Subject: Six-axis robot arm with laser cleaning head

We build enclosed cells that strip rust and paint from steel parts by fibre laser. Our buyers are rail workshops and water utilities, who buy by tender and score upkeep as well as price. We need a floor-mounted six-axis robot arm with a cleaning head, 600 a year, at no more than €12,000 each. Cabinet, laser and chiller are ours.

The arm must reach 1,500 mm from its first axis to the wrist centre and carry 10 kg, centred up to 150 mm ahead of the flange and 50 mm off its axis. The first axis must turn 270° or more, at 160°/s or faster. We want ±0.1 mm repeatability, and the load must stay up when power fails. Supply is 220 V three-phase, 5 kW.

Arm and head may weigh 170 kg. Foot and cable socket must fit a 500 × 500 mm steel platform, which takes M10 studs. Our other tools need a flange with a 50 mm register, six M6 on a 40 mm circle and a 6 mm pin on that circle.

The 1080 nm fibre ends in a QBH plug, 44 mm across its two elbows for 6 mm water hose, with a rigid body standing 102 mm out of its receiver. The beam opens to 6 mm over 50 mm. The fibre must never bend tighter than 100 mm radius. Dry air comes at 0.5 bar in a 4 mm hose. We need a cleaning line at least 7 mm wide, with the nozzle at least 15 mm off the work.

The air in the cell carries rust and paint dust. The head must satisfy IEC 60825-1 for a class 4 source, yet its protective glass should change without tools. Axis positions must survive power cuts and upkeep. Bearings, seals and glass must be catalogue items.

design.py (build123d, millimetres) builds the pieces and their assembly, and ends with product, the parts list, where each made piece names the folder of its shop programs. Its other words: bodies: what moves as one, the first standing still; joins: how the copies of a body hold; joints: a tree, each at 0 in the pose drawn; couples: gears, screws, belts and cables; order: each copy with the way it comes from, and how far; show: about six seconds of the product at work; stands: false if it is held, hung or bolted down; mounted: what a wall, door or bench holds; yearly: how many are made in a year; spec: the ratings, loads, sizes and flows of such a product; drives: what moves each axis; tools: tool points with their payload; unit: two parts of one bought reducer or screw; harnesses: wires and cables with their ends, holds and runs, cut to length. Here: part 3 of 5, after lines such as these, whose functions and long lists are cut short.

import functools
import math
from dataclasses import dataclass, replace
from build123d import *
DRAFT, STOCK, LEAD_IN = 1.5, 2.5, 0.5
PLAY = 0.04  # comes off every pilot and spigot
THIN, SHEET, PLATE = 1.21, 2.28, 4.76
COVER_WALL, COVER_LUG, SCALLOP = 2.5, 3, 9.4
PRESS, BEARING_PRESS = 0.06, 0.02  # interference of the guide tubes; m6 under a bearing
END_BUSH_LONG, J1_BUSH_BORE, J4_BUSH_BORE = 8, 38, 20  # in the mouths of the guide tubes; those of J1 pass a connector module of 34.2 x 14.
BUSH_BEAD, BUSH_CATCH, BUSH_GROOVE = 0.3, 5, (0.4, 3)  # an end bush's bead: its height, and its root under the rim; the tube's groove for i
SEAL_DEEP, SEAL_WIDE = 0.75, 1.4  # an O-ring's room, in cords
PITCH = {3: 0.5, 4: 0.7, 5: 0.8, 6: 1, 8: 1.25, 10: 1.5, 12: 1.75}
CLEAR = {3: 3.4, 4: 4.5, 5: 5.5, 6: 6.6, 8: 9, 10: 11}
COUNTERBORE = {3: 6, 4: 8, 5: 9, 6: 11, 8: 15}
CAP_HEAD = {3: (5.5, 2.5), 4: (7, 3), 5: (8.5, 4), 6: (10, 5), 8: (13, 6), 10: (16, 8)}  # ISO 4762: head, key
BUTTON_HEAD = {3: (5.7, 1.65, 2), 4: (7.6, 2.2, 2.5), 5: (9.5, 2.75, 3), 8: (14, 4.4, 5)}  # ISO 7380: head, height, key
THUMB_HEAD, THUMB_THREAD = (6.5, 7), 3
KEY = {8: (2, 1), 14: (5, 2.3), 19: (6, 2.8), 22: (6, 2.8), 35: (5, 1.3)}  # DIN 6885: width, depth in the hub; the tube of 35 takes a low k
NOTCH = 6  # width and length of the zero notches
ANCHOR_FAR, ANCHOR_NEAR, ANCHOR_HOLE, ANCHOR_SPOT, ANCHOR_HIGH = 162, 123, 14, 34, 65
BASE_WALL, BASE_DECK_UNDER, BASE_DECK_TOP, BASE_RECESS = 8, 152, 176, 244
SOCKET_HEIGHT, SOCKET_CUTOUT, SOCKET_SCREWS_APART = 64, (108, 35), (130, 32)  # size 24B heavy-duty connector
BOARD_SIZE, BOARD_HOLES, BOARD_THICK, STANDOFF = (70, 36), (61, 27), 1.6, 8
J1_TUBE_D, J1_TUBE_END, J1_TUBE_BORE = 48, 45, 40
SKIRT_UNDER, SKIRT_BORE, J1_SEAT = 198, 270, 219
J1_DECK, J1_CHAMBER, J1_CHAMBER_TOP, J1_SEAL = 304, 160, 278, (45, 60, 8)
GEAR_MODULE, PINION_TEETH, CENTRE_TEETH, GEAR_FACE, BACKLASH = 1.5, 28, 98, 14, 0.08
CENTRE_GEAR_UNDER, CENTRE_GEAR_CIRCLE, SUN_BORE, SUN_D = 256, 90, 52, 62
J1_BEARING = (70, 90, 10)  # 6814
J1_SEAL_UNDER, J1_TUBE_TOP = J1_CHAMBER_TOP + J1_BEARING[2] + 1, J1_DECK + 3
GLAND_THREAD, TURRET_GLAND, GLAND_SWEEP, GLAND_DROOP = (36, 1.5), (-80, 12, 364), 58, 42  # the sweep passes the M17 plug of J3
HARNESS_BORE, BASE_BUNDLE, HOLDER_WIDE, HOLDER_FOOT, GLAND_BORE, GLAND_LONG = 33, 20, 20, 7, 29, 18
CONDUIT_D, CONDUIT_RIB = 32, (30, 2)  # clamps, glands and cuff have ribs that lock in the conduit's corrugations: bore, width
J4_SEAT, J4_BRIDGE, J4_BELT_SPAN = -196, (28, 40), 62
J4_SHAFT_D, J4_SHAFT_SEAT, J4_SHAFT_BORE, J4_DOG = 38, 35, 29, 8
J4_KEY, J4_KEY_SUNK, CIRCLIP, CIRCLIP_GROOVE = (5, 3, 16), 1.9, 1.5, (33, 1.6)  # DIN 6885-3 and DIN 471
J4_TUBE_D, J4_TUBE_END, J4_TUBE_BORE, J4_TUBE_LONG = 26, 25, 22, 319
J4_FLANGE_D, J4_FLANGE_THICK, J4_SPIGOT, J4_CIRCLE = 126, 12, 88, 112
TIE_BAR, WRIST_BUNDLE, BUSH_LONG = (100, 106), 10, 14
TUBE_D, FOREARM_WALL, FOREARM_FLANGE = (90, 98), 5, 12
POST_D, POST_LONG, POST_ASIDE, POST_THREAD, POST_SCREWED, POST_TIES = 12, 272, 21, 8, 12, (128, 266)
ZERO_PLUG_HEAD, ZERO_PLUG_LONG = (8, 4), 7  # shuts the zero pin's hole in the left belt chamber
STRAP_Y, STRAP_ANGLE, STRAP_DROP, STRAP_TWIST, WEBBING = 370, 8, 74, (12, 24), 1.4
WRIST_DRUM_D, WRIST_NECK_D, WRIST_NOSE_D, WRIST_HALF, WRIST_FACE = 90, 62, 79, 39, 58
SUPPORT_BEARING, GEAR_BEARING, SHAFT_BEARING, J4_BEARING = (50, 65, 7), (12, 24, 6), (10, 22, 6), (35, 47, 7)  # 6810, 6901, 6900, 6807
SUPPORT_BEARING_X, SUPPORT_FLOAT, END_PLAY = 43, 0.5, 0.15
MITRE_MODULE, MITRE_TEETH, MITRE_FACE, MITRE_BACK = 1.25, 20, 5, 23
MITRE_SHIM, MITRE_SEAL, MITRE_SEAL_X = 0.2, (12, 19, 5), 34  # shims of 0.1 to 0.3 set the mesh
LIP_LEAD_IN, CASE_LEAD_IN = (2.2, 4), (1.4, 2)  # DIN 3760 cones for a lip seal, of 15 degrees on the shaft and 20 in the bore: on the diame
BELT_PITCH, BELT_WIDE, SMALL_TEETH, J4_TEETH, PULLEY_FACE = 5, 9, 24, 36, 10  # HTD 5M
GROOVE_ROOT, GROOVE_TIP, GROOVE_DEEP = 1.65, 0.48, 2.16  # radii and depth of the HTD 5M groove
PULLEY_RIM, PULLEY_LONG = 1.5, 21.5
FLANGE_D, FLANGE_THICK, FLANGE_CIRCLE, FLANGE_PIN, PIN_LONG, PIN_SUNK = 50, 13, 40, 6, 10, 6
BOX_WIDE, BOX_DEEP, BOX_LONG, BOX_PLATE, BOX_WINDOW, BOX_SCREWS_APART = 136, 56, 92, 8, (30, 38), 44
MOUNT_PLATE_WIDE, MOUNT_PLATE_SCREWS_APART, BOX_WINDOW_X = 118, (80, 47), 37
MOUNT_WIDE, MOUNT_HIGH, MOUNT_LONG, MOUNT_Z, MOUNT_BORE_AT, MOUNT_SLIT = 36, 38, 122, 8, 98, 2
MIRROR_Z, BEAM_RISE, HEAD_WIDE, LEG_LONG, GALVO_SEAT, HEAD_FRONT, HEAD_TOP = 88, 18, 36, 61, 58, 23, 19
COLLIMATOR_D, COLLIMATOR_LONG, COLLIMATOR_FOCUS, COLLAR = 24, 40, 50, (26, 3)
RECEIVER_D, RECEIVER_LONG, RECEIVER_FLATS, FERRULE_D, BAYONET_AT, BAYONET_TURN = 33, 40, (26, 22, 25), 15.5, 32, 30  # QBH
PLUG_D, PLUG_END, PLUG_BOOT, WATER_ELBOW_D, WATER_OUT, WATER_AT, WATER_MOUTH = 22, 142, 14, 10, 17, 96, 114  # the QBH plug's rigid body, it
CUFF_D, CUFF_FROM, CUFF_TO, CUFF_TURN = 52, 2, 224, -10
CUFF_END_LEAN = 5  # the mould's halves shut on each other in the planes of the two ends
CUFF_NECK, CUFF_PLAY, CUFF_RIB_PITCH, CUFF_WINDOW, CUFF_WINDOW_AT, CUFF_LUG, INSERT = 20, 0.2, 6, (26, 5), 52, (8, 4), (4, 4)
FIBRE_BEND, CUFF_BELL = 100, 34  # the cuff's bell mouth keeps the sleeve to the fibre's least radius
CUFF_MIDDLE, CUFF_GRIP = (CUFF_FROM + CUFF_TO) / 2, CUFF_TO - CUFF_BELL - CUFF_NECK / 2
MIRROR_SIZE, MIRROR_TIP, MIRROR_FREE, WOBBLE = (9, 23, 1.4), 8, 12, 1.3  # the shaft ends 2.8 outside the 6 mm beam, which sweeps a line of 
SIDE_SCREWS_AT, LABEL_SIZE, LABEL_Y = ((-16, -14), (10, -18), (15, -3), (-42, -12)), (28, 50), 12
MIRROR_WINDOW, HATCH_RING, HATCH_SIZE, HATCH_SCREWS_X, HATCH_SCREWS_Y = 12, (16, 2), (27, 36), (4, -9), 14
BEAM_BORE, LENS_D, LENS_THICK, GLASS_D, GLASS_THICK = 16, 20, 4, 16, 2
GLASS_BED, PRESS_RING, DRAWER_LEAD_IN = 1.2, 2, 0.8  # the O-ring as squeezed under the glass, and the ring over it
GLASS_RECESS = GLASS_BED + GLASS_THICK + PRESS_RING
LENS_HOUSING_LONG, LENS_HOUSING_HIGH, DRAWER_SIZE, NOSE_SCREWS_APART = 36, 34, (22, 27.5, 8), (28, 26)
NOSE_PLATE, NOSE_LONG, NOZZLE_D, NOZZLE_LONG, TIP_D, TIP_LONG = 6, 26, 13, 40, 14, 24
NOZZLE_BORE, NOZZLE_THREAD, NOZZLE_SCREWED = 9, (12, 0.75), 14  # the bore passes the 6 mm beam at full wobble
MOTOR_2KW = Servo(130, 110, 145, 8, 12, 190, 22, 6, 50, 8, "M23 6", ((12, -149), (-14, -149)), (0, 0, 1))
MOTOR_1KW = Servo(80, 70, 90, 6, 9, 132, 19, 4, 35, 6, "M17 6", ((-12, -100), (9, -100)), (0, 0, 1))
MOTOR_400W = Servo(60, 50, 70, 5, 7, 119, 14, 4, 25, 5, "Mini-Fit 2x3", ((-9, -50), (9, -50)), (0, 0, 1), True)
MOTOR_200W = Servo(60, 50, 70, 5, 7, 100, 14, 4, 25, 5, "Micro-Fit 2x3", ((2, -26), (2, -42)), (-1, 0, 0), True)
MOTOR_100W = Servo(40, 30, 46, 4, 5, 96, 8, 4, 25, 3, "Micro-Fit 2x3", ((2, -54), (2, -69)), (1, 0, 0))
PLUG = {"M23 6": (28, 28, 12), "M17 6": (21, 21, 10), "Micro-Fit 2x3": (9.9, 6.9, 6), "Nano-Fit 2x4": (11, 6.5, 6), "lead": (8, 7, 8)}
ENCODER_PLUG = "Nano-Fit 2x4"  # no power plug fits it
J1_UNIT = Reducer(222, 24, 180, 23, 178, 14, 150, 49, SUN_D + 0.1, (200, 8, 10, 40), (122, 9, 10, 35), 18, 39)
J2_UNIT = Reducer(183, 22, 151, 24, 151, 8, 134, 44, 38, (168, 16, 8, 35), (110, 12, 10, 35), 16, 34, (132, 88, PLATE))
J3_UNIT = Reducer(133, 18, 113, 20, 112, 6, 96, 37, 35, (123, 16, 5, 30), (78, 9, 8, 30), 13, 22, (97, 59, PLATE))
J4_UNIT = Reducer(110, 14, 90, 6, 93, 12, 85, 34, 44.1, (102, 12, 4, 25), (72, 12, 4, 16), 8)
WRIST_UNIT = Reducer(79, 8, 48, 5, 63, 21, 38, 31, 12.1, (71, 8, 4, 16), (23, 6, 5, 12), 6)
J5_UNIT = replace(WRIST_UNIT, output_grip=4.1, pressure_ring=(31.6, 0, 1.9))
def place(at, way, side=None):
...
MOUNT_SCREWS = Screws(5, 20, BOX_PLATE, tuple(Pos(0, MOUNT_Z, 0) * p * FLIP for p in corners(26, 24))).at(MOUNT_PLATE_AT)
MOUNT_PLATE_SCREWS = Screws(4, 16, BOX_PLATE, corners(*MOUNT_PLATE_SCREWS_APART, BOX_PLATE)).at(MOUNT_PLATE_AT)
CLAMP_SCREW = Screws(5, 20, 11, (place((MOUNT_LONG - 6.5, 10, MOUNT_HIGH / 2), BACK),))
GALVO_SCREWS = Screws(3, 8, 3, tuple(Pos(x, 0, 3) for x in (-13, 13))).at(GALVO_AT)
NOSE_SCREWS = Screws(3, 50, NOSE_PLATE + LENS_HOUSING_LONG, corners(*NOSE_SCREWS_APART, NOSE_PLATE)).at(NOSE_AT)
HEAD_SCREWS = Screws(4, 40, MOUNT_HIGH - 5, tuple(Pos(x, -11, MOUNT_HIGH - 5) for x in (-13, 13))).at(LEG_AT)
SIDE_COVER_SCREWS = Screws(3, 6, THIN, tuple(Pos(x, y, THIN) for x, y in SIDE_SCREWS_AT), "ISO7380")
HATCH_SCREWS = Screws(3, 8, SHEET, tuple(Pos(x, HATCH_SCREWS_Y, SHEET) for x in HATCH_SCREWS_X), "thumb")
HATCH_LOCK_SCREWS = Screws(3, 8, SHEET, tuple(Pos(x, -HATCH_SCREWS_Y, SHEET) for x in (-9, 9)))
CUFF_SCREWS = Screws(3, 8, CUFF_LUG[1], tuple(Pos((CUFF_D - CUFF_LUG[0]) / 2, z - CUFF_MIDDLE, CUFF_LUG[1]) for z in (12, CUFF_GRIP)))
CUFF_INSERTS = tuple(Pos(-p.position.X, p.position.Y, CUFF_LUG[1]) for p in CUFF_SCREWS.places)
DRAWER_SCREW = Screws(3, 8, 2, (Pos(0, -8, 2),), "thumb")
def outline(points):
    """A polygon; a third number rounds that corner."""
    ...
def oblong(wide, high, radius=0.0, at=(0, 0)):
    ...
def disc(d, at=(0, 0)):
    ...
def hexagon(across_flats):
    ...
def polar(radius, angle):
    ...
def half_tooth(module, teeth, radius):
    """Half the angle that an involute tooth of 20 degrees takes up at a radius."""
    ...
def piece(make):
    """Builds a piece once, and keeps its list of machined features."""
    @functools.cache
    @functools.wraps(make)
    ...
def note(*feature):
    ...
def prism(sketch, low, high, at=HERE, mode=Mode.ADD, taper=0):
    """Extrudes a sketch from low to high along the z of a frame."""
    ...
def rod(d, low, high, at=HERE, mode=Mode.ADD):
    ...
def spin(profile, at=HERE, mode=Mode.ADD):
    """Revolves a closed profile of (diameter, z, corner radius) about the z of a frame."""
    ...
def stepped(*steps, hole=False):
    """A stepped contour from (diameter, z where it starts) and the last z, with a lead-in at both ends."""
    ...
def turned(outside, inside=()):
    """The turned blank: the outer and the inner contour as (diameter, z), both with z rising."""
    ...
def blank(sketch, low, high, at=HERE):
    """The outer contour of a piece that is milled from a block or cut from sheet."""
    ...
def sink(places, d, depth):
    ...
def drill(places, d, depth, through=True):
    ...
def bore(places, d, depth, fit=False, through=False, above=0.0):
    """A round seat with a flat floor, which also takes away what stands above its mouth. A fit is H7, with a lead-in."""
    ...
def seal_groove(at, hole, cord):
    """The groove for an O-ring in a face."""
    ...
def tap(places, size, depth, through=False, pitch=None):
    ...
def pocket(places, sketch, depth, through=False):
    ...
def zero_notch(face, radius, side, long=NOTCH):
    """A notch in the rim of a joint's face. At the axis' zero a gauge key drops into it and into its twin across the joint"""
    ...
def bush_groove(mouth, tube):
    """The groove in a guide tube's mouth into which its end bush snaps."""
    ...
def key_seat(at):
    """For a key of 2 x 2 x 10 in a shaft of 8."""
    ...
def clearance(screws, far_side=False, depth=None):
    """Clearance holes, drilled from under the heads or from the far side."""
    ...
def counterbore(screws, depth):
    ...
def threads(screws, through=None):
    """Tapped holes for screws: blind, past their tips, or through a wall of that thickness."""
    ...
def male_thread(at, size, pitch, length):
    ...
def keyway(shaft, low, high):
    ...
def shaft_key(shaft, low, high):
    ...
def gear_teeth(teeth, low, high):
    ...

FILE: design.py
@piece
def make_j1_centre_gear():
    tips = GEAR_MODULE * (CENTRE_TEETH + 2)
    seat, shoulder = J1_BEARING[0] + BEARING_PRESS, J1_CHAMBER_TOP - CENTRE_GEAR_UNDER
    top = shoulder + J1_BEARING[2]
    with BuildPart() as part:
        turned([(tips, 0), *stepped((tips, 0), (J1_BEARING[0] + 5, GEAR_FACE), (seat, shoulder), top)[2:]], stepped((SUN_D - 2, 0), top, hole=True))
        clearance(CENTRE_GEAR_SCREWS.seen_from(CENTRE_GEAR_AT))
        gear_teeth(CENTRE_TEETH, 0, GEAR_FACE)
    return part.part


@piece
def make_j1_guide_tube():
    shoulder, seal, top = (z - BASE_DECK_UNDER for z in (J1_SEAT - J1_UNIT.face, J1_CHAMBER_TOP - 6, J1_TUBE_TOP))
    with BuildPart() as part:
        seats = stepped((J1_TUBE_END + PRESS, 0), (J1_TUBE_D, shoulder), (J1_TUBE_END, seal), top)
        seats[-2:] = (J1_TUBE_END, top - LIP_LEAD_IN[1]), (J1_TUBE_END - LIP_LEAD_IN[0], top)
        turned(seats, stepped((J1_TUBE_BORE, 0), top, hole=True))
        for mouth in (FLIP, Pos(0, 0, top)):
            bush_groove(mouth, J1_TUBE_BORE)
    return part.part


@piece
def make_j4_guide_tube():
    with BuildPart() as part:
        turned(stepped((J4_TUBE_END + PRESS, 0), (J4_TUBE_D, J4_FLANGE_THICK + 3), J4_TUBE_LONG), stepped((J4_TUBE_BORE, 0), J4_TUBE_LONG, hole=True))
        bush_groove(Pos(0, 0, J4_TUBE_LONG), J4_TUBE_BORE)
    return part.part


@piece
def make_j4_drive_shaft():
    bridge = J4_BRIDGE[1] - J4_SHAFT_AT.position.Y
    shoulder, groove = bridge - J4_BEARING[2] - SUPPORT_FLOAT, bridge + PULLEY_TOP
    end = groove + 4.5
    with BuildPart() as part:
        seats = stepped((J4_SHAFT_SEAT - PLAY, 0), (J4_SHAFT_D, 14), (J4_SHAFT_SEAT, shoulder), (J4_SHAFT_SEAT - PLAY, bridge - 1.5), end)
        seats[-3] = (J4_SHAFT_SEAT - PLAY, bridge)  # a taper leads the bearing onto its seat
        turned(seats, [(J4_SHAFT_BORE, 0), (J4_SHAFT_BORE, end)])
        note("groove", (Pos(0, 0, groove),), *CIRCLIP_GROOVE)
        prism(disc(J4_SHAFT_D) - disc(CIRCLIP_GROOVE[0]), groove, groove + CIRCLIP_GROOVE[1], mode=Mode.SUBTRACT)
        pocket(FLIP, oblong(54, J4_DOG, 3.5), 6)
        wide, _, long = J4_KEY  # the key slides in from the shaft's end
        pocket(Pos(J4_KEY_SUNK, 0, bridge + 4) * J4_KEY_AT, oblong(wide, long + 8, wide / 2 - 0.001), J4_KEY_SUNK)
    return part.part


@piece
def make_j4_output_flange():
    top = J4_FLANGE_THICK + 3
    with BuildPart() as part:
        turned(stepped((J4_FLANGE_D, -3), (J4_SPIGOT - PLAY, J4_FLANGE_THICK), top), stepped((J4_UNIT.output, -3), (J4_TUBE_END, 0), top, hole=True))
        counterbore(output_screws(J4_UNIT).at(Pos(0, 0, -J4_UNIT.face)), top - J4_UNIT.output_grip)
        threads(FOREARM_SCREWS.seen_from(J4_FLANGE_AT), through=top)
        tap([J4_FLANGE_AT.inverse() * POST_AT], POST_THREAD, top, True)
        bore(J4_DOWEL_AT, FLANGE_PIN, PIN_SUNK, fit=True)
        zero_notch(Pos(0, 0, -3) * FLIP, *ZERO["J4"])
    return part.part


def pulley_d(teeth):
    return round(teeth * BELT_PITCH / math.pi - 1.14, 2)


def groove_centres(d):
    """Of a groove on +x: the centre of its root arc, and that of the tip radius on its +y side."""
    root, tip, apart = d / 2 - GROOVE_DEEP + GROOVE_ROOT, d / 2 + 0.02 - GROOVE_TIP, GROOVE_ROOT + GROOVE_TIP
    return Vector(root, 0), Vector(polar(tip, math.acos((root ** 2 + tip ** 2 - apart ** 2) / (2 * root * tip))))


def groove_outline(d):
    root, tip = groove_centres(d)
    inward, outward = (root - tip).normalized(), tip.normalized()
    side = [tip + way * GROOVE_TIP for way in (inward, (inward + outward).normalized(), outward, outward * 3)]
    other = [Vector(p.X, -p.Y) for p in side]
    with BuildSketch() as sketch:
        with BuildLine():
            ThreePointArc(other[0], (d / 2 - GROOVE_DEEP, 0), side[0])
            ThreePointArc(*side[:3])
            Polyline(*side[2:], *other[:1:-1])
            ThreePointArc(*other[:3])
        make_face()
    return sketch.sketch


def pulley(teeth, hole, *hub):
    """A toothed pulley with one rim; hub: its steps below the rim."""
    d, start = pulley_d(teeth), PULLEY_LONG - PULLEY_FACE
    steps = (*hub, (round(d + 6), start - PULLEY_RIM), (d, start))
    turned(stepped(*steps, PULLEY_LONG), stepped((hole, steps[0][1]), PULLEY_LONG, hole=True))
    note("grooves", (Pos(0, 0, PULLEY_LONG),), d, PULLEY_FACE, teeth)
    groove = groove_outline(d)
    with BuildSketch(Plane.XY.offset(start)) as grooves:
        with PolarLocations(0, teeth):
            add(groove)
    extrude(grooves.sketch, PULLEY_FACE, mode=Mode.SUBTRACT)
    if hole in KEY:
        keyway(hole, steps[0][1], PULLEY_LONG)


@piece
def make_motor_pulley():
    with BuildPart() as part:
        pulley(SMALL_TEETH, MOTOR_200W.shaft, (24, 0))
    return part.part


@piece
def make_j4_pulley():
    with BuildPart() as part:
        pulley(J4_TEETH, J4_SHAFT_SEAT, (40, -MOTOR_400W.shoulder - SUPPORT_FLOAT), (50, 2))
    return part.part


@piece
def make_j5_pulley():
    with BuildPart() as part:
        pulley(SMALL_TEETH, MOTOR_100W.shaft)
    return part.part


@piece
def make_j6_pulley():
    with BuildPart() as part:
        pulley(SMALL_TEETH, MOTOR_100W.shaft, (13.6, 0))
    return part.part


def pulley_disc(screw):
    blank(disc(round(pulley_d(SMALL_TEETH) + 6)), 0, SHEET)
    drill([Pos(0, 0, SHEET)], CLEAR[screw], SHEET)


@piece
def make_motor_pulley_disc():
    with BuildPart() as part:
        pulley_disc(MOTOR_200W.end_screw)
    return part.part


@piece
def make_wrist_pulley_disc():
    with BuildPart() as part:
        pulley_disc(MOTOR_100W.end_screw)
    return part.part


# ================================================================ tool bracket and laser head
@piece
def make_bracket_top():
    with BuildPart() as part:
        blank(oblong(BOX_WIDE, BOX_DEEP, 1), -2, BOX_PLATE)
        bore(Pos(0, 0, -2) * FLIP, FLANGE_D, 2, fit=True)
        drill([Pos(0, FLANGE_CIRCLE / 2) * FLIP], FLANGE_PIN + 0.1, PIN_LONG - PIN_SUNK + 0.4, through=False)
        clearance(TOOL_SCREWS.seen_from(ALONG), far_side=True)
        clearance(BOX_TOP_SCREWS.seen_from(ALONG))
    return part.part


@piece
def make_bracket_side():
    with BuildPart() as part:
        blank(oblong(BOX_LONG - 2 * BOX_PLATE, BOX_DEEP), 0, BOX_PLATE)
        tap([place((s * (BOX_LONG / 2 - BOX_PLATE), y, BOX_PLATE / 2), (s, 0, 0)) for s in (-1, 1) for y in (-BOX_SCREWS_APART / 2, BOX_SCREWS_APART / 2)], 4, 10)
    return part.part


def box_windows():
    pocket([Pos(s * BOX_WINDOW_X, 0, BOX_PLATE) for s in (-1, 1)], oblong(*BOX_WINDOW, 5), BOX_PLATE, True)


@piece
def make_bracket_floor():
    with BuildPart() as part:
        blank(oblong(BOX_WIDE, BOX_DEEP, 1), 0, BOX_PLATE)
        box_windows()
        clearance(BOX_FLOOR_SCREWS.seen_from(BOX_FLOOR_AT))
        threads(MOUNT_PLATE_SCREWS.seen_from(BOX_FLOOR_AT), through=BOX_PLATE)
        drill([p * FLIP for p in MOUNT_SCREWS.seen_from(BOX_FLOOR_AT).places], 11, BOX_PLATE)  # room for the heads of the mount's screws
    return part.part


@piece
def make_mount_plate():
    with BuildPart() as part:
        blank(oblong(MOUNT_PLATE_WIDE, BOX_DEEP, 1), 0, BOX_PLATE)
        box_windows()
        clearance(MOUNT_PLATE_SCREWS.seen_from(MOUNT_PLATE_AT))
        clearance(MOUNT_SCREWS.seen_from(MOUNT_PLATE_AT), far_side=True)
    return part.part


@piece
def make_head_mount():
    half = MOUNT_WIDE / 2
    with BuildPart() as part:
        blank(outline([(0, -half), (MOUNT_LONG, -half, 5), (MOUNT_LONG, half, 5), (0, half)]), 0, MOUNT_HIGH)
        recess = COLLAR[1] + 0.5
        bore(Pos(MOUNT_BORE_AT, 0, MOUNT_HIGH), COLLAR[0] + 0.5, recess)
        bore(Pos(MOUNT_BORE_AT, 0, MOUNT_HIGH - recess), COLLIMATOR_D, MOUNT_HIGH - recess, fit=True, through=True)
        head = HEAD_SCREWS.at(HEAD_AT).seen_from(MOUNT_AT)
        clearance(head, far_side=True)
        bore([p * Pos(0, 0, MOUNT_HIGH - head.grip) for p in head.places], COUNTERBORE[head.size], MOUNT_HIGH - head.grip)
        tap([Pos(5, -5, MOUNT_HIGH)], 3, 5)
        drill([Pos(11, -12, MOUNT_HIGH)], 2.5, 2.5, through=False)
        counterbore(CLAMP_SCREW, half - CLAMP_SCREW.places[0].position.Y)
        threads(CLAMP_SCREW, through=half - MOUNT_SLIT / 2)
        threads(MOUNT_SCREWS.seen_from(MOUNT_AT))
        slit = MOUNT_LONG - MOUNT_BORE_AT - COLLIMATOR_D / 2 + 1
        note("slit", (place((MOUNT_LONG, MOUNT_SLIT / 2, MOUNT_HIGH / 2), BACK),), slit, MOUNT_SLIT, MOUNT_HIGH)
        prism(oblong(2 * slit, MOUNT_SLIT, at=(MOUNT_LONG, 0)), 0, MOUNT_HIGH, mode=Mode.SUBTRACT)
    return part.part


def side_cover_outline(gap=0.0):
    with BuildSketch() as sketch:
        add(outline([(16.6, 2.7), (11.9, -20.4), (-44, -12.5), (-5.9, 6.6)]))
        offset(amount=4.5 + gap)
    return sketch.sketch


@piece
def make_head_body():
    between = math.radians(45 - BEAM_RISE / 2)
    heel = (GALVO_SEAT - LEG_LONG * math.cos(between)) / math.sin(between)
    slanted = [(p.position.Y, p.position.Z, 1) for p in (GALVO_AT * Pos(0, -17), LEG_AT * Pos(0, -heel), LEG_AT * Pos(0, 17))]
    with BuildPart() as part:
        blank(outline([(-HEAD_FRONT, HEAD_TOP, 1), (42, HEAD_TOP, 2), *slanted, (-HEAD_FRONT, -26, 2)]), -HEAD_WIDE / 2, HEAD_WIDE / 2, ACROSS)
        bore(LEG_AT, BEAM_BORE, LEG_LONG + 6)
        tap([LEG_AT], 20, 10, pitch=1)
        bore(LENS_HOUSING_AT, BEAM_BORE, HEAD_FRONT + 7)
        bore(LENS_HOUSING_AT, LENS_D + 0.2, LENS_THICK + 1.6)
        bore(GALVO_AT, 14, GALVO_SEAT - 2)
        threads(GALVO_SCREWS)
        threads(NOSE_SCREWS)
        threads(HEAD_SCREWS)
        pocket(SIDE_COVER_AT * Pos(0, 0, THIN), side_cover_outline(0.2), THIN)
        bore(HATCH_AT, MIRROR_WINDOW, (HEAD_WIDE + MIRROR_WINDOW) / 2)  # the mirror is set and cleaned through it
        seal_groove(HATCH_AT, *HATCH_RING)
        pocket(Pos(0, LABEL_Y, HEAD_TOP), oblong(*LABEL_SIZE, 3.5), 0.4)
        threads(SIDE_COVER_SCREWS.at(SIDE_COVER_AT))
        threads(HATCH_SCREWS.at(HATCH_AT))
        threads(HATCH_LOCK_SCREWS.at(HATCH_AT))
    return part.part


@piece
def make_head_side_cover():
    with BuildPart() as part:
        blank(side_cover_outline(), 0, THIN)
        clearance(SIDE_COVER_SCREWS)
    return part.part


@piece
def make_mirror_hatch():
    with BuildPart() as part:
        blank(oblong(*HATCH_SIZE, 3), 0, SHEET)
        clearance(HATCH_SCREWS)
        clearance(HATCH_LOCK_SCREWS)
    return part.part


@piece
def make_lens_housing():
    wide, deep, thick = DRAWER_SIZE
    with BuildPart() as part:
        blank(oblong(HEAD_WIDE, LENS_HOUSING_HIGH, 2), 0, LENS_HOUSING_LONG)
        drill([Pos(0, 0, LENS_HOUSING_LONG)], 13, LENS_HOUSING_LONG)
        drill(corners(*NOSE_SCREWS_APART, LENS_HOUSING_LONG), CLEAR[3], LENS_HOUSING_LONG)
        slot = lambda more: oblong(wide + 0.2 + 2 * more, thick + 0.2 + 2 * more, thick / 2 + 0.09 + more)
        pocket(DRAWER_AT, slot(0), deep + 0.5)
        note("chamfer", (DRAWER_AT,), 0, DRAWER_LEAD_IN, slot(0))
        loft([DRAWER_AT * slot(DRAWER_LEAD_IN), DRAWER_AT * Pos(0, 0, -DRAWER_LEAD_IN) * slot(0)], mode=Mode.SUBTRACT)
        threads(DRAWER_SCREW.at(DRAWER_AT))
        tap([GAS_PORT_AT], 5, 12.5, True)
    return part.part


@piece
def make_glass_drawer():
    wide, deep, thick = DRAWER_SIZE
    with BuildPart() as part:
        blank(oblong(wide + 4, 19, 4, (0, 3.5)), -DRAWER_SCREW.grip, deep, FLIP)
        pocket(Pos(0, 0, -deep) * FLIP, oblong(70, 60) - oblong(wide, thick, thick / 2 - 0.01), deep)
        mouth = GLASS_AT * Pos(0, 0, GLASS_THICK + PRESS_RING)
        drill([mouth], 13, thick)
        bore(mouth, GLASS_D + 0.2, GLASS_RECESS)
        tap(DRAWER_SCREW.places, DRAWER_SCREW.size, DRAWER_SCREW.grip, True)  # keeps the thumb screw, by which the drawer is pulled
    return part.part


@piece
def make_glass_press_ring():
    """Pressed into the drawer over the glass. Its face glides on the wall of the slot, round the housing's bore."""
    d, top = GLASS_D + 0.28, PRESS_RING + 0.12
    with BuildPart() as part:
        turned([(d, 0), (d, top - 0.3), (d - 1.6, top)], [(12, 0), (12, top)])
    return part.part


def cuff_contour(wall=0.0, ribs=()):
    """Round the receiver, the plug with its hoses and the sleeve's end, and out through the bell mouth."""
    wide, neck, bell, radius = CUFF_D - 2 * COVER_WALL, CUFF_GRIP - CUFF_NECK / 2, CUFF_TO - CUFF_BELL, FIBRE_BEND - CONDUIT_D / 2
    flare = math.asin((CUFF_BELL - 1) / radius)
    corner = bell + radius * math.tan(flare / 2)
    points = [(RECEIVER_D + CUFF_PLAY, CUFF_FROM), (RECEIVER_D + CUFF_PLAY, 26), (wide, 38), (wide, neck - 24), (CONDUIT_D, neck), *ribs,
              (CONDUIT_D, corner, radius), (CONDUIT_D + 2 * (CUFF_TO - corner) * math.tan(flare), CUFF_TO)]
    return [(d + 2 * wall, *rest) for d, *rest in points]


def cuff_half(contour):
    """What lies over the parting face, between the two leaning ends."""
    spin([(0, CUFF_FROM), *contour, (0, CUFF_TO)], CUFF_AXIS)
    prism(oblong(2 * CUFF_D, CUFF_TO - CUFF_FROM - CUFF_PLAY), 0, CUFF_D, mode=Mode.INTERSECT, taper=CUFF_END_LEAN)


def cuff_skin():
    wide, high = CUFF_LUG
    with BuildPart() as part:
        cuff_half(cuff_contour(COVER_WALL))
        for screw in CUFF_SCREWS.places:
            prism(oblong(CUFF_D, wide + 4, wide / 2, (0, screw.position.Y)), 0, high, taper=DRAFT)
    return part.part


def cuff_room():
    """One rib lies in a spanner flat of the receiver, against pull and twist, and three lock in the sleeve. Two flank a water elbow, so that the plug's bayonet can't turn open."""
    (across, low, high), (tip, wide) = RECEIVER_FLATS, CONDUIT_RIB
    rib = ((CONDUIT_D, -wide / 2), (tip, 0.2 - wide / 2), (tip, wide / 2 - 0.2), (CONDUIT_D, wide / 2))
    with BuildPart() as part:
        cuff_half(cuff_contour(0, [(d, CUFF_GRIP + k * CUFF_RIB_PITCH + z) for k in (-1, 0, 1) for d, z in rib]))
        prism(oblong(CUFF_D + 6, CUFF_WINDOW[0], at=(0, CUFF_WINDOW_AT - CUFF_MIDDLE)), -1, CUFF_WINDOW[1], taper=10)
        prism(oblong(RECEIVER_D, high - low - 0.4, at=(0, (low + high) / 2 - CUFF_MIDDLE)), RECEIVER_D / 2 + 1, (across + CUFF_PLAY) / 2, mode=Mode.SUBTRACT, taper=1)
        for s in (-1, 1):
            prism(oblong(2, 16, at=(s * (WATER_ELBOW_D / 2 + 1.1), WATER_MOUTH - 10 - CUFF_MIDDLE)), CUFF_D / 2, WATER_OUT - 4, mode=Mode.SUBTRACT, taper=1)
    return part.part


@piece
def make_sleeve_cuff():
    """One of two like half shells. Screwed together, they lock on receiver and sleeve, so that no pull, twist or bend reaches the fibre plug. Gas hose and wobble lead leave by a window."""
    with BuildPart() as part:
        add(cuff_skin())
        add(cuff_room(), mode=Mode.SUBTRACT)
        clearance(CUFF_SCREWS)
        drill(CUFF_INSERTS, INSERT[0], CUFF_LUG[1])
    return part.part


@piece
def make_nose():
    with BuildPart() as part:
        turned([(50, 0), (50, NOSE_PLATE), (24, NOSE_PLATE), (24, 12), (16, 17), (16, NOSE_LONG - 1), (14, NOSE_LONG)], [(13, 0), (11.3, 4), (11.3, NOSE_LONG)])
        pocket(FLIP, disc(90) - oblong(HEAD_WIDE, LENS_HOUSING_HIGH + 2, 5), NOSE_PLATE, True)
        tap([Pos(0, 0, NOSE_LONG)], NOZZLE_THREAD[0], NOZZLE_SCREWED + 2, True, NOZZLE_THREAD[1])
        drill(within(FLIP, corners(*NOSE_SCREWS_APART)), CLEAR[3], NOSE_PLATE)
    return part.part


@piece
def make_nozzle_tube():
    (size, pitch), long = NOZZLE_THREAD, NOZZLE_SCREWED
    end = [(size - 1, -long), (size, 0.5 - long), (size, -2), (size - 1, -2), (size - 1, 0), (NOZZLE_D, 0)]
    with BuildPart() as part:
        turned([*end, *((d, NOZZLE_LONG - z) for d, z in end[::-1])], [(NOZZLE_BORE, -long), (NOZZLE_BORE, NOZZLE_LONG + long)])
        for tip in (Pos(0, 0, -long) * FLIP, Pos(0, 0, NOZZLE_LONG + long)):
            male_thread(tip, size, pitch, long - 2)
    return part.part


@piece
def make_nozzle_tip():
    with BuildPart() as part:
        turned([(TIP_D - 0.6, 0), (TIP_D, 0.3), (TIP_D, TIP_LONG - 6), (NOZZLE_BORE + 2, TIP_LONG)], [(NOZZLE_BORE, 0), (NOZZLE_BORE, TIP_LONG)])
        tap([FLIP], NOZZLE_THREAD[0], NOZZLE_SCREWED + 1.5, pitch=NOZZLE_THREAD[1])
    return part.part


# ================================================================ bought drives
def motor_plugs(motor):
    return ("lead", "lead") if motor.leads else (motor.power_plug, ENCODER_PLUG)


def socket_places(motor):
    """The mouths of the power and the encoder socket, with z the way that the plug comes out."""
    row = (0, 0, 1) if motor.mouth[0] else (1, 0, 0)
    return [place((x, motor.frame / 2 + PLUG[plug][1] / 2 + 1.5, z), motor.mouth, row) for plug, (x, z) in zip(motor_plugs(motor), motor.sockets)]


def rotor_profile(m, gap=0.0):
    journal, core = m.shaft + 3 + gap, m.frame / 2 + 10 * gap
    tail, low, high = round(-0.8 * m.long), round(-0.6 * m.long) - gap / 2, -m.flange - 6 + gap / 2
    return [(0, tail - gap), (journal, tail - gap), (journal, low), (core, low), (core, high), (journal, high), (journal, m.shoulder), (0, m.shoulder)]


@piece
def make_motor(m):
    half, cut, body = m.frame / 2, (m.circle - CAP_HEAD[m.screw][0] - 3) / math.sqrt(2) - m.frame / 2, round(-0.86 * m.long)
    with BuildPart() as part:
        prism(oblong(m.frame, m.frame, 0.12 * m.frame), -m.flange, 0)
        rod(m.pilot - PLAY, 0, m.shoulder - 1)
        prism(outline([(half, -cut), (half, cut), (cut, half), (-cut, half), (-half, cut), (-half, -cut), (-cut, -half), (cut, -half)]), body, -m.flange)
        rod(0.7 * m.frame, -m.long, body)
        for plug, at in zip(motor_plugs(m), socket_places(m)):
            wide, high, deep = PLUG[plug]
            if wide == high:
                prism(disc(wide + 3) + oblong(0.8 * wide, 8, at=(0, 2.3 - high / 2)), -deep - 2, 0, at)
                prism(disc(wide + 0.4) - disc(wide - 8), -deep, 0, at, Mode.SUBTRACT)
            else:
                prism(oblong(wide + 3, high + 3.4), -deep - 2, 0, at)
                if not m.leads:
                    prism(oblong(wide + 0.4, high + 0.4), -deep, 0, at, Mode.SUBTRACT)
        spin(rotor_profile(m, 0.1), mode=Mode.SUBTRACT)
        clearance(motor_screws(m, 0))
    return part.part


@piece
def make_motor_rotor(m):
    with BuildPart() as part:
        spin(rotor_profile(m))
        rod(m.shaft - 0.02, m.shoulder, m.tip)
        shaft_key(m.shaft, m.shoulder + 3, m.tip - 2)
        tap([Pos(0, 0, m.tip)], m.end_screw, max(2.5 * m.end_screw, 10))
    return part.part


def case_outside(u):
    nose = u.flange + u.nose_long
    return [(u.pilot - PLAY, 0), (u.d, 0), (u.d, u.flange), (u.nose - PLAY, u.flange), (u.nose - PLAY, nose)]


def carrier_outside(u, gap=0.0):
    """With the shoulder on which the main bearings run."""
    d, low, high = u.output - PLAY + gap, 13 - u.pilot_long - gap / 2, u.flange + gap / 2
    return [(d, 1 - u.pilot_long - 10 * gap), (d, low), (d + 8, low), (d + 8, high), (d, high)]


@piece
def make_cycloidal_case(u):
    groove, d = -u.pilot_long / 2, u.pilot - PLAY
    with BuildPart() as part:
        spin([(d - 2, -u.pilot_long), (d, 1 - u.pilot_long), (d, groove - 1.4), (u.pilot - 3.2, groove - 1.4), (u.pilot - 3.2, groove + 1.4), (d, groove + 1.4), *case_outside(u),
              (u.output - PLAY + 0.1, u.flange + u.nose_long), *carrier_outside(u, 0.1)[::-1]])
        clearance(case_screws(u))
    return part.part


def sun_outside(gap=0.0):
    return [(SUN_D + gap, -60), (SUN_D + gap, -40 - gap / 2), (SUN_D + 8 + gap, -40 - gap / 2), (SUN_D + 8 + gap, -30 + gap / 2), (SUN_D + gap, -30 + gap / 2), (SUN_D + gap, -12)]


@piece
def make_cycloidal_carrier(u):
    with BuildPart() as part:
        spin([(u.bore, 1 - u.pilot_long), *carrier_outside(u), (u.output - PLAY, u.face), (u.bore, u.face)])
        threads(output_screws(u))
        drill([Pos(u.grease_hole, 0, u.face)], 6, u.face + u.pilot_long)
        if u is J1_UNIT:
            spin([(0, -60), *sun_outside(0.1), (0, -12)], J1_AT.inverse() * CENTRE_GEAR_AT, Mode.SUBTRACT)
    return part.part


@piece
def make_j1_sun_sleeve():
    with BuildPart() as part:
        spin([(SUN_BORE, -60), *sun_outside(), (CENTRE_GEAR_CIRCLE + 12, -12), (CENTRE_GEAR_CIRCLE + 12, 0), (SUN_D - 2 - PLAY, 0), (SUN_D - 2 - PLAY, 6), (SUN_BORE, 6)])
        threads(CENTRE_GEAR_SCREWS.seen_from(CENTRE_GEAR_AT), through=12)
    return part.part


@piece
def make_input_gear(m, screw):
    """The pinion that comes with a cycloidal reducer, bored for the motor's shaft."""
    sleeve, end = m.shaft + 14, m.tip + screw.grip
    with BuildPart() as part:
        spin([(m.shaft, m.shoulder + 1), (sleeve, m.shoulder + 1), (sleeve, m.tip + 8), (m.shaft, m.tip + 14), (m.shaft, end), (CLEAR[screw.size], end), (CLEAR[screw.size], m.tip), (m.shaft, m.tip)])
        keyway(m.shaft, m.shoulder + 1, m.tip)
    return part.part


def cup_d(u):
    return round(0.58 * u.d)


def flexspline_outside(u, gap=0.0):
    race, top = (u.nose + max(u.output, cup_d(u))) // 2 + gap, u.flange + u.nose_long - 2 + gap / 2
    return [(cup_d(u) + gap, 2 - 10 * gap), (cup_d(u) + gap, 16 - gap / 2), (race, 16 - gap / 2), (race, top), (u.output - PLAY + gap, top)]


@piece
def make_circular_spline(u):
    with BuildPart() as part:
        spin([(u.bore, 1), (u.bore, -u.pilot_long), (u.pilot - PLAY, -u.pilot_long), *case_outside(u), (u.output - PLAY + 0.1, u.flange + u.nose_long), *flexspline_outside(u, 0.1)[::-1]])
        clearance(case_screws(u))
    return part.part


@piece
def make_flexspline(u):
    hole = u.bore if u is J4_UNIT else 0
    with BuildPart() as part:
        spin([(hole, 17), (cup_d(u) - 2, 17), (cup_d(u) - 2, 2), *flexspline_outside(u), (u.output - PLAY, u.face), (hole, u.face)])
        threads(output_screws(u))
    return part.part


def wave_cam(u, low, high, at=HERE):
    rod(cup_d(u) - 2.1, 3, 10, at)
    rod(u.bore - 0.1, low, high, at)

@piece
def make_j4_wave_generator():
    with BuildPart() as part:
        wave_cam(J4_UNIT, -22, 30)
        rod(J4_SHAFT_SEAT, -22, -10, mode=Mode.SUBTRACT)
        prism(oblong(J4_DOG - 2 * PLAY, 38), -15.5, -10)
        rod(J4_SHAFT_BORE, -22, 30, mode=Mode.SUBTRACT)
        tap([J4_HUB_GRUB_AT], 4, 5.5, True)
    return part.part


@piece
def make_j5_wave_generator():
    m, shoulder = MOTOR_100W, PULLEY_TOP - PULLEY_FACE - PULLEY_RIM
    with BuildPart() as part:
        wave_cam(WRIST_UNIT, WRIST_UNIT.flange - shoulder, 3, J5_PULLEY_AT.inverse() * J5_AT)
        rod(m.shaft - 0.02, shoulder, m.tip)
        shaft_key(m.shaft, shoulder + 1, m.tip - 1)
        threads(pulley_screw(3))
    return part.part


@piece
def make_j6_wave_generator():
    with BuildPart() as part:
        wave_cam(WRIST_UNIT, MITRE_BACK + MITRE_SHIM - WRIST_FACE, 3, Pos(0, 0, WRIST_FACE))
        rod(7.98, 10, MITRE_BACK + MITRE_SHIM)
        key_seat(MITRE_KEY_AT)
    return part.part


@piece
def make_mitre_gear():
    """The apex of its pitch cone is the origin."""
    cone, teeth = MITRE_MODULE * MITRE_TEETH / math.sqrt(2), MITRE_TEETH * math.sqrt(2)
    toe, deep = 1 - MITRE_FACE / cone, 1.25 * MITRE_MODULE
    flank = [polar(cone + h, half_tooth(MITRE_MODULE, teeth, cone + h)) for h in (-deep - 0.4, -MITRE_MODULE / 2, 0, MITRE_MODULE / 2, MITRE_MODULE)]
    profile = [*((x - cone, -y) for x, y in flank), *((x - cone, y) for x, y in flank[::-1])]
    with BuildPart() as tooth:
        loft([Rot(0, 45, 0) * Pos(0, 0, cone * s) * outline([(x * s, y * s) for x, y in profile]) for s in (toe, 1)], ruled=True)
    root = [(s * (cone - deep) * math.sqrt(2), s * (cone + deep) / math.sqrt(2)) for s in (toe - 0.02, 1.04)]
    with BuildPart() as part:
        spin([(8, root[0][1]), *root, (root[1][0], 15.5), (18, 15.5), (18, MITRE_BACK), (8, MITRE_BACK)])
        with PolarLocations(0, MITRE_TEETH):
            add(tooth.part)
        keyway(8, root[0][1], MITRE_BACK)
        tap([MITRE_GRUB_AT * Pos(0, 0, -0.8)], 4, 6, True)
    return part.part


@piece
def make_belt(teeth, span):
    """From the motor pulley at the origin to one with that many teeth on +x. Teeth stand on the free spans only"""
    a, b = pulley_d(SMALL_TEETH) / 2 + 0.02, pulley_d(teeth) / 2 + 0.02
    lean, low = math.pi / 2 + math.asin((b - a) / span), PULLEY_TOP - (PULLEY_FACE + BELT_WIDE) / 2
    with BuildPart() as part:
        with BuildSketch(Plane.XY.offset(low)):
            for back, mode in ((1.7, Mode.ADD), (0, Mode.SUBTRACT)):
                (x0, y0), (x1, y1) = polar(a + back, lean), polar(b + back, lean)
                with BuildLine():
                    ThreePointArc((x0, y0), (-a - back, 0), (x0, -y0))
                    Line((x0, -y0), (span + x1, -y1))
                    ThreePointArc((span + x1, -y1), (span + b + back, 0), (span + x1, y1))
                    Line((span + x1, y1), (x0, y0))
                make_face(mode=mode)
            along, (x0, y0) = Vector(polar(1, lean - math.pi / 2)), polar(a - 0.5, lean)
            with Locations(*[(x0 + along.X * s, side * (y0 + along.Y * s)) for side in (-1, 1) for s in range(13, span - 13, BELT_PITCH)]):
                Circle(1.5)
        extrude(amount=BELT_WIDE)
    return part.part


# ================================================================ standard and other bought parts
@piece
def make_screw(kind, size, length):
    with BuildPart() as part:
        shank = [(0, -length), (0.76 * size, -length), (size, 0.12 * size - length), (size, 0)]
        if kind == "ISO4762":
            (head, key), high = CAP_HEAD[size], size
            spin([*shank, (head, 0), (head, 0.9 * high), (0.9 * head, high), (0, high)])
        else:
            head, high, key = BUTTON_HEAD[size]
            spin([*shank, (head, 0), (head, 0.15 * high), (0.8 * head, 0.65 * high), (head / 2, high), (0, high)])
        prism(hexagon(key), 0.45 * high, high, mode=Mode.SUBTRACT)
    return part.part


@piece
def make_thumb_screw(size, length):
    """Captive: its waist turns freely in a tapped hole. The knurl is left off"""
    (head, high), waist = THUMB_HEAD, THUMB_THREAD - length
    with BuildPart() as part:
        spin([(0, -length), (0.76 * size, -length), (size, 0.12 * size - length), (size, waist), (2.2, waist), (2.2, 0), (head - 1, 0), (head - 1, 2), (head, 2), (head, high, 0.6), (0, high)])
        male_thread(Pos(0, 0, waist), size, PITCH[size], THUMB_THREAD)
    return part.part


@piece
def make_set_screw(length):
    with BuildPart() as part:
        spin([(0, -length), (3, -length), (4, 0.5 - length), (4, 0), (0, 0)])
        prism(hexagon(2), -2, 0, mode=Mode.SUBTRACT)
    return part.part


@piece
def make_round(d, hole, low, high):
    """Washers, pins, studs, standoffs and glasses."""
    with BuildPart() as part:
        spin([(hole, low), (d, low), (d, high), (hole, high)])
    return part.part


@piece
def make_anchor_stud():
    """What stands above the platform that it is screwed into."""
    with BuildPart() as part:
        spin([(0, -ANCHOR_HIGH), (10, -ANCHOR_HIGH), (10, -1), (8, 0), (0, 0)])
        male_thread(HERE, 10, PITCH[10], ANCHOR_HIGH)
    return part.part


@piece
def make_foam_tape(wide, thick):
    with BuildPart() as part:
        prism(oblong(36, wide), 0, thick)
    return part.part


@piece
def make_nut(size, across_flats, high):
    with BuildPart() as part:
        prism(hexagon(across_flats) - disc(size), 0, high)
    return part.part


@piece
def make_lock_nut():
    with BuildPart() as part:
        add(make_nut(5, 8, 4.7))
        spin([(5, 4.7), (7.5, 4.7), (6.4, 6.2), (5, 6.2)])
    return part.part


@piece
def make_clinch_nut():
    with BuildPart() as part:
        spin([(4, -0.9), (5.4, -0.9), (5.4, 0), (7.9, 0), (7.9, 2), (4, 2)])
    return part.part


@piece
def make_bearing_ring(sizes, outer):
    """Balls, cage and seals are drawn with the outer ring, and run in the inner ring's groove"""
    hole, d, wide = sizes
    race, back, half = round(hole + 0.32 * (d - hole), 1) + 0.1 * outer, d if outer else hole, wide / 5 - 0.05 * outer
    with BuildPart() as part:
        spin([(back, 0), (race, 0), (race, wide / 2 - half), (race - 1.4, wide / 2 - half), (race - 1.4, wide / 2 + half), (race, wide / 2 + half), (race, wide), (back, wide)])
    return part.part


@piece
def make_o_ring(hole, cord):
    with BuildPart() as part:
        Torus((hole + cord) / 2, cord / 2)
    return part.part


def o_ring_in(face, hole, cord):
    """An O-ring in the groove or recess of a face."""
    return face * Pos(0, 0, -SEAL_DEEP * cord / 2) * make_o_ring(hole, cord)


@piece
def make_lip_seal(sizes):
    """At its free sizes: the rubber case is oversize and the lip undersize."""
    shaft, d, wide = sizes[0] - 0.4, sizes[1] + 0.2, sizes[2]
    wall = wide / 4
    with BuildPart() as part:
        spin([(d, 0), (d, wide), (shaft + wall, wide), (shaft, 2.5), (shaft, 1.5), (shaft + 2 * wall, 1), (shaft + 2.5 * wall, wide - wall), (d - 2 * wall, wide - wall), (d - 2 * wall, 0)])
    return part.part


@piece
def make_key(wide, high, long):
    with BuildPart() as part:
        prism(oblong(wide - 0.02, long - 0.02, wide / 2 - 0.011), 0, high)
    return part.part


@piece
def make_circlip():
    hole = CIRCLIP_GROOVE[0]
    with BuildPart() as part:
        prism(disc(hole + 6, (0.9, 0)) + oblong(7, 12, 2, (-hole / 2 - 2, 0)), 0, CIRCLIP)
        prism(disc(hole) + oblong(10, 2, at=(-hole / 2 - 2, 0)), 0, CIRCLIP, mode=Mode.SUBTRACT)
        sink([Pos(-hole / 2 - 2.6, y, CIRCLIP) for y in (-3.4, 3.4)], 2.5, CIRCLIP)
    return part.part


@piece
def make_grease_plug():
    with BuildPart() as part:
        spin([(0, -8), (10, -8), (10, 0), (14, 0), (14, 3), (0, 3)])
        prism(hexagon(5), -2, 3, mode=Mode.SUBTRACT)
        male_thread(HERE, 10, 1, 8)
    return part.part


def conduit_rib(at):
    prism(disc(HARNESS_BORE + 2) - disc(CONDUIT_RIB[0]), -CONDUIT_RIB[1] / 2, CONDUIT_RIB[1] / 2, at)


@piece
def make_gland():
    size, pitch = GLAND_THREAD
    with BuildPart() as part:
        spin([(GLAND_BORE, -10), (size, -10), (size, 0), (42, 0), (42, GLAND_LONG, 2), (HARNESS_BORE, GLAND_LONG), (HARNESS_BORE, 1)])
        prism(hexagon(44) - disc(40), 0, 6)
        conduit_rib(Pos(0, 0, GLAND_LONG / 2))
        male_thread(HERE, size, pitch, 10)
    return part.part


@piece
def make_conduit_bend():
    size, pitch = GLAND_THREAD
    with BuildPart() as part:
        prism(disc(size) - disc(GLAND_BORE), -10, 0)
        prism(hexagon(44) - disc(GLAND_BORE), 0, 6)
        revolve(Pos(0, 0, 6) * (disc(size) - disc(GLAND_BORE)), Axis((GLAND_SWEEP, 0, 6), BACK), 90)
        spin([(GLAND_BORE, 0), (42, 0), (42, GLAND_LONG, 2), (HARNESS_BORE, GLAND_LONG), (HARNESS_BORE, 3)], BEND_OUTLET)
        conduit_rib(BEND_OUTLET * Pos(0, 0, GLAND_LONG / 2))
        male_thread(HERE, size, pitch, 10)
    return part.part


@piece
def make_cable_bush():
    with BuildPart() as part:
        spin([(WRIST_BUNDLE, -BUSH_LONG), (J4_TUBE_BORE - 1, -BUSH_LONG), (J4_TUBE_BORE + 0.4, 2 - BUSH_LONG), (J4_TUBE_BORE + 0.4, 0), (28, 0), (28, 3), (WRIST_BUNDLE, 3)])
    return part.part


@piece
def make_blanking_plug():
    (head, high), shank = ZERO_PLUG_HEAD, NOTCH + 0.4
    with BuildPart() as part:
        spin([(0, -ZERO_PLUG_LONG), (NOTCH - 1, -ZERO_PLUG_LONG), (shank, 2 - ZERO_PLUG_LONG), (shank, 0), (head, 0), (head, high, 1), (0, high)])
    return part.part


@piece
def make_end_bush(tube, hole):
    rim, shank, bead = tube + 4, tube - PLAY, tube + 2 * BUSH_BEAD
    with BuildPart() as part:
        spin([(hole, -END_BUSH_LONG, 0.5), (tube - 0.6, -END_BUSH_LONG), (bead, -BUSH_CATCH - 0.8), (bead, -BUSH_CATCH - 0.5), (shank, -BUSH_CATCH),
              (shank, 0), (rim, 0), (rim, 3, 0.8), (hole, 3, 2)])
    return part.part


@piece
def make_holder(size):
    """Its two halves are drawn as one"""
    with BuildPart() as part:
        prism(oblong(size + 30, HOLDER_WIDE, 4), 0, HOLDER_FOOT)
        eye = place((0, 0, size / 2 + 4), FRONT)
        prism(outline([(s * (size / 2 + 4), t * (size / 2 + 4), *([size / 2 + 3] if t > 0 else [])) for s, t in ((-1, -1), (1, -1), (1, 1), (-1, 1))]), -HOLDER_WIDE / 2, HOLDER_WIDE / 2, eye)
        rod(size, -HOLDER_WIDE, HOLDER_WIDE, eye, Mode.SUBTRACT)
        if size == HARNESS_BORE:
            conduit_rib(eye)
        clearance(holder_screws(size))
    return part.part


@piece
def make_strap():
    with BuildPart() as part:
        prism(disc(TUBE_D[0] + 2 * WEBBING) - disc(TUBE_D[0]), -10, 10)
        prism(disc(HARNESS_BORE + 2 * WEBBING) - disc(HARNESS_BORE), -10, 10, STRAP_EYE)
        prism(oblong(2 * WEBBING, 20, at=(0, -TUBE_D[0] / 2 - 10.5)), -8, 8)
        rod(HARNESS_BORE, -20, 20, STRAP_EYE, Mode.SUBTRACT)
        tail = STRAP_EYE * place((-HARNESS_BORE / 2 - 1, 0, 0), LEFT, FRONT) * Rot(0, 0, 65)
        prism(oblong(56, 20, 3, (-2, 0)), 0, WEBBING, tail)
        prism(oblong(22, 26, 9, (34, 0)) - oblong(14, 19, 6, (34, 0)), -0.5, 2.5, tail)
    return part.part


@piece
def make_connector_housing():
    with BuildPart() as part:
        prism(oblong(SOCKET_SCREWS_APART[0] + 10, 43, 4), 0, 5)
        prism(oblong(SOCKET_SCREWS_APART[0] - 10, 43, 5), 5, 29)
        for y in (-24.5, 24.5):
            prism(oblong(96, 6, 2, (0, y)), 12, 34)  # locking levers
        prism(oblong(*SOCKET_CUTOUT, 2), 0, 29, mode=Mode.SUBTRACT)
        clearance(SOCKET_SCREWS.seen_from(SOCKET_AT))
    return part.part


@piece
def make_connector_insert():
    with BuildPart() as part:
        prism(oblong(*SOCKET_CUTOUT, 2), 1, 25)
        prism(oblong(SOCKET_CUTOUT[0] - 8, SOCKET_CUTOUT[1] - 3, 2), -8, 1)
        for x, grid, d in ((-29.4, (14.7, 9, 2, 3), 4), (0, (7.3, 9, 4, 3), 2.5), (22, (4.2, 6, 3, 4), 1.6), (36.7, (3, 3, 4, 9), 1)):
            with Locations((x, 0, 25)):
                with GridLocations(*grid):
                    Cylinder(d / 2, 12, mode=Mode.SUBTRACT)
    return part.part


@piece
def make_battery_board():
    with BuildPart() as part:
        blank(oblong(*BOARD_SIZE), 0, BOARD_THICK)
        drill(corners(*BOARD_HOLES, BOARD_THICK), 3.2, BOARD_THICK)
    return part.part


@piece
def make_collimator():
    with BuildPart() as part:
        spin([(BEAM_BORE, -8), (20, -8), (20, 0), (COLLAR[0], 0), COLLAR, (COLLIMATOR_D - 0.02, COLLAR[1]), (COLLIMATOR_D - 0.02, COLLIMATOR_LONG), (BEAM_BORE, COLLIMATOR_LONG),
              (BEAM_BORE, LENS_THICK), (18, LENS_THICK), (18, 0), (BEAM_BORE, 0)])
        male_thread(HERE, 20, 1, 8)
        tap([Pos(0, 0, COLLIMATOR_LONG)], 20, 10, pitch=1)
    return part.part


@piece
def make_qbh_receiver():
    """The lock ring, which clamps the plug once it is turned home, and the two interlock contacts are drawn with it"""
    d, seat, (across, low, high) = RECEIVER_D, FERRULE_D + PLAY, RECEIVER_FLATS
    with BuildPart() as part:
        spin([(14, -8), (20, -8), (20, 0), (d, 0), (d, high), (31, high), (31, RECEIVER_LONG, 1), (seat, RECEIVER_LONG), (seat, FIBRE_END), (14, FIBRE_END)])
        for s in (-1, 1):
            prism(oblong(d, 10, at=(0, s * (across / 2 + 5))), low, high, mode=Mode.SUBTRACT)
        prism(oblong(10, 3.2, at=(5, 0)), BAYONET_AT, RECEIVER_LONG, Rot(0, 0, BAYONET_TURN), Mode.SUBTRACT)
        prism(outline([(0, 0), polar(14, math.radians(-11.5)), polar(14, math.radians(BAYONET_TURN + 12))]) & disc(20.4), BAYONET_AT - 1.55, BAYONET_AT + 1.55, mode=Mode.SUBTRACT)
        male_thread(HERE, 20, 1, 8)
    return part.part


@piece
def make_fibre_plug():
    with BuildPart() as part:
        spin([(0, FIBRE_END), (FERRULE_D, FIBRE_END), (FERRULE_D, RECEIVER_LONG + 1), (PLUG_D, RECEIVER_LONG + 1), (PLUG_D, PLUG_END - 12), (14, PLUG_END), (10, PLUG_END),
              (8, PLUG_END + PLUG_BOOT), (0, PLUG_END + PLUG_BOOT)])
        rod(8, -WATER_OUT, WATER_OUT, place((0, 0, WATER_AT), BACK))
        for port in WATER_PORTS:
            rod(WATER_ELBOW_D, WATER_AT - WATER_MOUTH - 5, 0, port)
        sink(WATER_PORTS, 6, 14)
        rod(3, 0, 9.8, place((0, 0, BAYONET_AT), RIGHT))
    return part.part


@piece
def make_galvo():
    with BuildPart() as part:
        rod(13.9, 22 - GALVO_SEAT, 0)
        prism(oblong(33, 16, 4), 0, 3)
        spin([(0, 22 - GALVO_SEAT), (3.1, 22 - GALVO_SEAT), (3.1, -28.05), (6.1, -28.05), (6.1, -7.95), (0, -7.95)], mode=Mode.SUBTRACT)
        prism(oblong(12, 12, 2), 3, 11)
        clearance(GALVO_SCREWS.seen_from(GALVO_AT))
    return part.part


@piece
def make_galvo_mirror():
    with BuildPart() as part:
        spin([(0, MIRROR_FREE - GALVO_SEAT), (3, MIRROR_FREE - GALVO_SEAT), (3, -28), (6, -28), (6, -8), (0, -8)])
        (wide, long, thick), tip = MIRROR_SIZE, -MIRROR_TIP - GALVO_SEAT
        prism(oblong(wide, thick, at=(0, -thick / 2)), tip, tip + long)
    return part.part


@piece
def make_gas_elbow():
    with BuildPart() as part:
        rod(5, -4, 0)
        prism(hexagon(8), 0, 4)
        rod(7.5, 4, 15)
        outlet = place((0, 0, 10), LEFT)
        rod(9, -5, 14, outlet)
        rod(2.5, -4, 10, mode=Mode.SUBTRACT)
        rod(4, -2, 14, outlet, Mode.SUBTRACT)
        male_thread(HERE, 5, 0.8, 4)
    return part.part


# ================================================================ all screws: body, its frame, the screws in that frame
J2_SEAT_IN_TURRET, J2_MOTOR_IN_TURRET, J3_SEAT_IN_ARM = SHOULDER * J2_AT, SHOULDER * J2_MOTOR_AT, ARM_TOP * J3_AT
SCREWED = {
    "panel": ("base", HERE, PANEL_SCREWS),
    "socket": ("base", HERE, SOCKET_SCREWS),
    "board": ("base", HERE, BOARD_SCREWS),
    "cable bracket": ("base", HERE, BRACKET_SCREWS),
    "base holder": ("base", BASE_HOLDER_AT, holder_screws(BASE_BUNDLE)),
    "earth": ("base", HERE, EARTH_SCREW),
    "door": ("base", HERE, DOOR_SCREWS),
    "cells": ("base", HERE, CELL_SCREWS),
    "base stop": ("base", J1_BLOCK_AT, BLOCK_SCREWS),
    "J1 output": ("base", J1_AT, output_screws(J1_UNIT)),
    "J1 case": ("turret", TURRET * J1_AT, case_screws(J1_UNIT)),
    "centre gear": ("J1 input", TURRET, CENTRE_GEAR_SCREWS),
    "J1 pinion": ("J1 rotor", TURRET, PINION_SCREW),
    "J1 motor": ("turret", TURRET * J1_MOTOR_AT, motor_screws(MOTOR_2KW, 25)),
    "J1 cap": ("turret", TURRET, J1_CAP_SCREWS),
    "J2 case": ("turret", TURRET * J2_SEAT_IN_TURRET, case_screws(J2_UNIT)),
    "J2 gear": ("J2 rotor", TURRET * J2_MOTOR_IN_TURRET, J2_GEAR_SCREW),
    "J2 motor": ("turret", TURRET * J2_MOTOR_IN_TURRET, motor_screws(MOTOR_2KW, 25)),
    "J2 cap": ("turret", TURRET, J2_CAP_SCREWS),
    "front stop": ("turret", TURRET * J2_BLOCKS[0], BLOCK_SCREWS),
    "rear stop": ("turret", TURRET * J2_BLOCKS[1], BLOCK_SCREWS),
    "J2 output": ("lower arm", ARM * J2_AT, output_screws(J2_UNIT)),
    "J3 output": ("lower arm", ARM * J3_SEAT_IN_ARM, output_screws(J3_UNIT)),
    "rear elbow stop": ("lower arm", ARM * J3_BLOCKS[0], BLOCK_SCREWS),
    "front elbow stop": ("lower arm", ARM * J3_BLOCKS[1], BLOCK_SCREWS),
    "harness bracket": ("lower arm", ARM, PAD_SCREWS),
    "arm earth": ("lower arm", ARM, ARM_EARTH_SCREW),
    "lower holder": ("lower arm", ARM * LOWER_HOLDER_AT, holder_screws(HARNESS_BORE, 20)),
    "upper holder": ("lower arm", ARM * UPPER_HOLDER_AT, holder_screws(HARNESS_BORE)),
    "J3 case": ("elbow", ELBOW * J3_AT, case_screws(J3_UNIT)),
    "J3 gear": ("J3 rotor", ELBOW * J3_MOTOR_AT, J3_GEAR_SCREW),
    "J3 motor": ("elbow", ELBOW * J3_MOTOR_AT, motor_screws(MOTOR_1KW, 20)),
    "J3 cap": ("elbow", ELBOW * J3_CAP_AT, J3_CAP_SCREWS),
    "J4 case": ("elbow", ELBOW * J4_AT, case_screws(J4_UNIT)),
    "J4 motor": ("elbow", ELBOW * J4_MOTOR_AT, motor_screws(MOTOR_400W, 12)),
    "J4 plate": ("elbow", ELBOW, J4_PLATE_SCREWS),
    "J4 motor pulley": ("J4 rotor", ELBOW * J4_MOTOR_AT, pulley_screw(5)),
    "rear cover": ("elbow", ELBOW * REAR_COVER_AT, REAR_COVER_SCREWS),
    "J4 output": ("forearm", FOREARM * J4_OUTPUT_AT, output_screws(J4_UNIT)),
    "forearm": ("forearm", FOREARM, FOREARM_SCREWS),
    "J5 case": ("forearm", FOREARM, J5_CASE_SCREWS),
    "J5 motor": ("forearm", FOREARM * J5_MOTOR_AT, motor_screws(MOTOR_200W, 12)),
    "J5 plate": ("forearm", FOREARM, J5_PLATE_SCREWS),
    "J5 motor pulley": ("J5 rotor", FOREARM * J5_MOTOR_AT, pulley_screw(5)),
    "J5 pulley": ("J5 input", FOREARM * J5_PULLEY_AT, pulley_screw(3)),
    "J6 motor": ("forearm", FOREARM * J6_MOTOR_AT, motor_screws(MOTOR_100W, 10)),
    "J6 plate": ("forearm", FOREARM, J6_PLATE_SCREWS),
    "J6 motor pulley": ("J6 rotor", FOREARM * J6_MOTOR_AT, pulley_screw(3)),
    "J6 pulley": ("mitre shaft", WRIST * J6_PULLEY_AT, pulley_screw(3)),
    "left cover": ("forearm", FOREARM * CHEEK_COVERS[0] * ON_GASKET, CHEEK_SCREWS),
    "right cover": ("forearm", FOREARM * CHEEK_COVERS[1] * ON_GASKET, CHEEK_SCREWS),
    "J5 output": ("wrist", WRIST * J5_AT, output_screws(J5_UNIT)),
    "trunnion": ("wrist", WRIST * ACROSS, TRUNNION_SCREWS),
    "J6 case": ("wrist", WRIST * J6_AT, case_screws(WRIST_UNIT)),
    "J6 output": ("tool", TOOL * FLANGE_AT * Pos(0, 0, -WRIST_UNIT.face), output_screws(WRIST_UNIT)),
    "tool": ("tool", TOOL, TOOL_SCREWS),
    "box top": ("tool", TOOL, BOX_TOP_SCREWS),
    "box floor": ("tool", TOOL, BOX_FLOOR_SCREWS),
    "mount plate": ("tool", TOOL, MOUNT_PLATE_SCREWS),
    "mount": ("tool", TOOL, MOUNT_SCREWS),
    "clamp": ("tool", TOOL * MOUNT_AT, CLAMP_SCREW),
    "head": ("tool", HEAD, HEAD_SCREWS),
    "side cover": ("tool", HEAD * SIDE_COVER_AT, SIDE_COVER_SCREWS),
    "hatch": ("tool", HEAD * HATCH_AT, HATCH_SCREWS),
    "hatch lock": ("tool", HEAD * HATCH_AT, HATCH_LOCK_SCREWS),
    **{f"cuff {k}": ("tool", HEAD * at, CUFF_SCREWS) for k, at in enumerate(CUFF_HALVES, 1)},
    "galvo": ("tool", HEAD, GALVO_SCREWS),
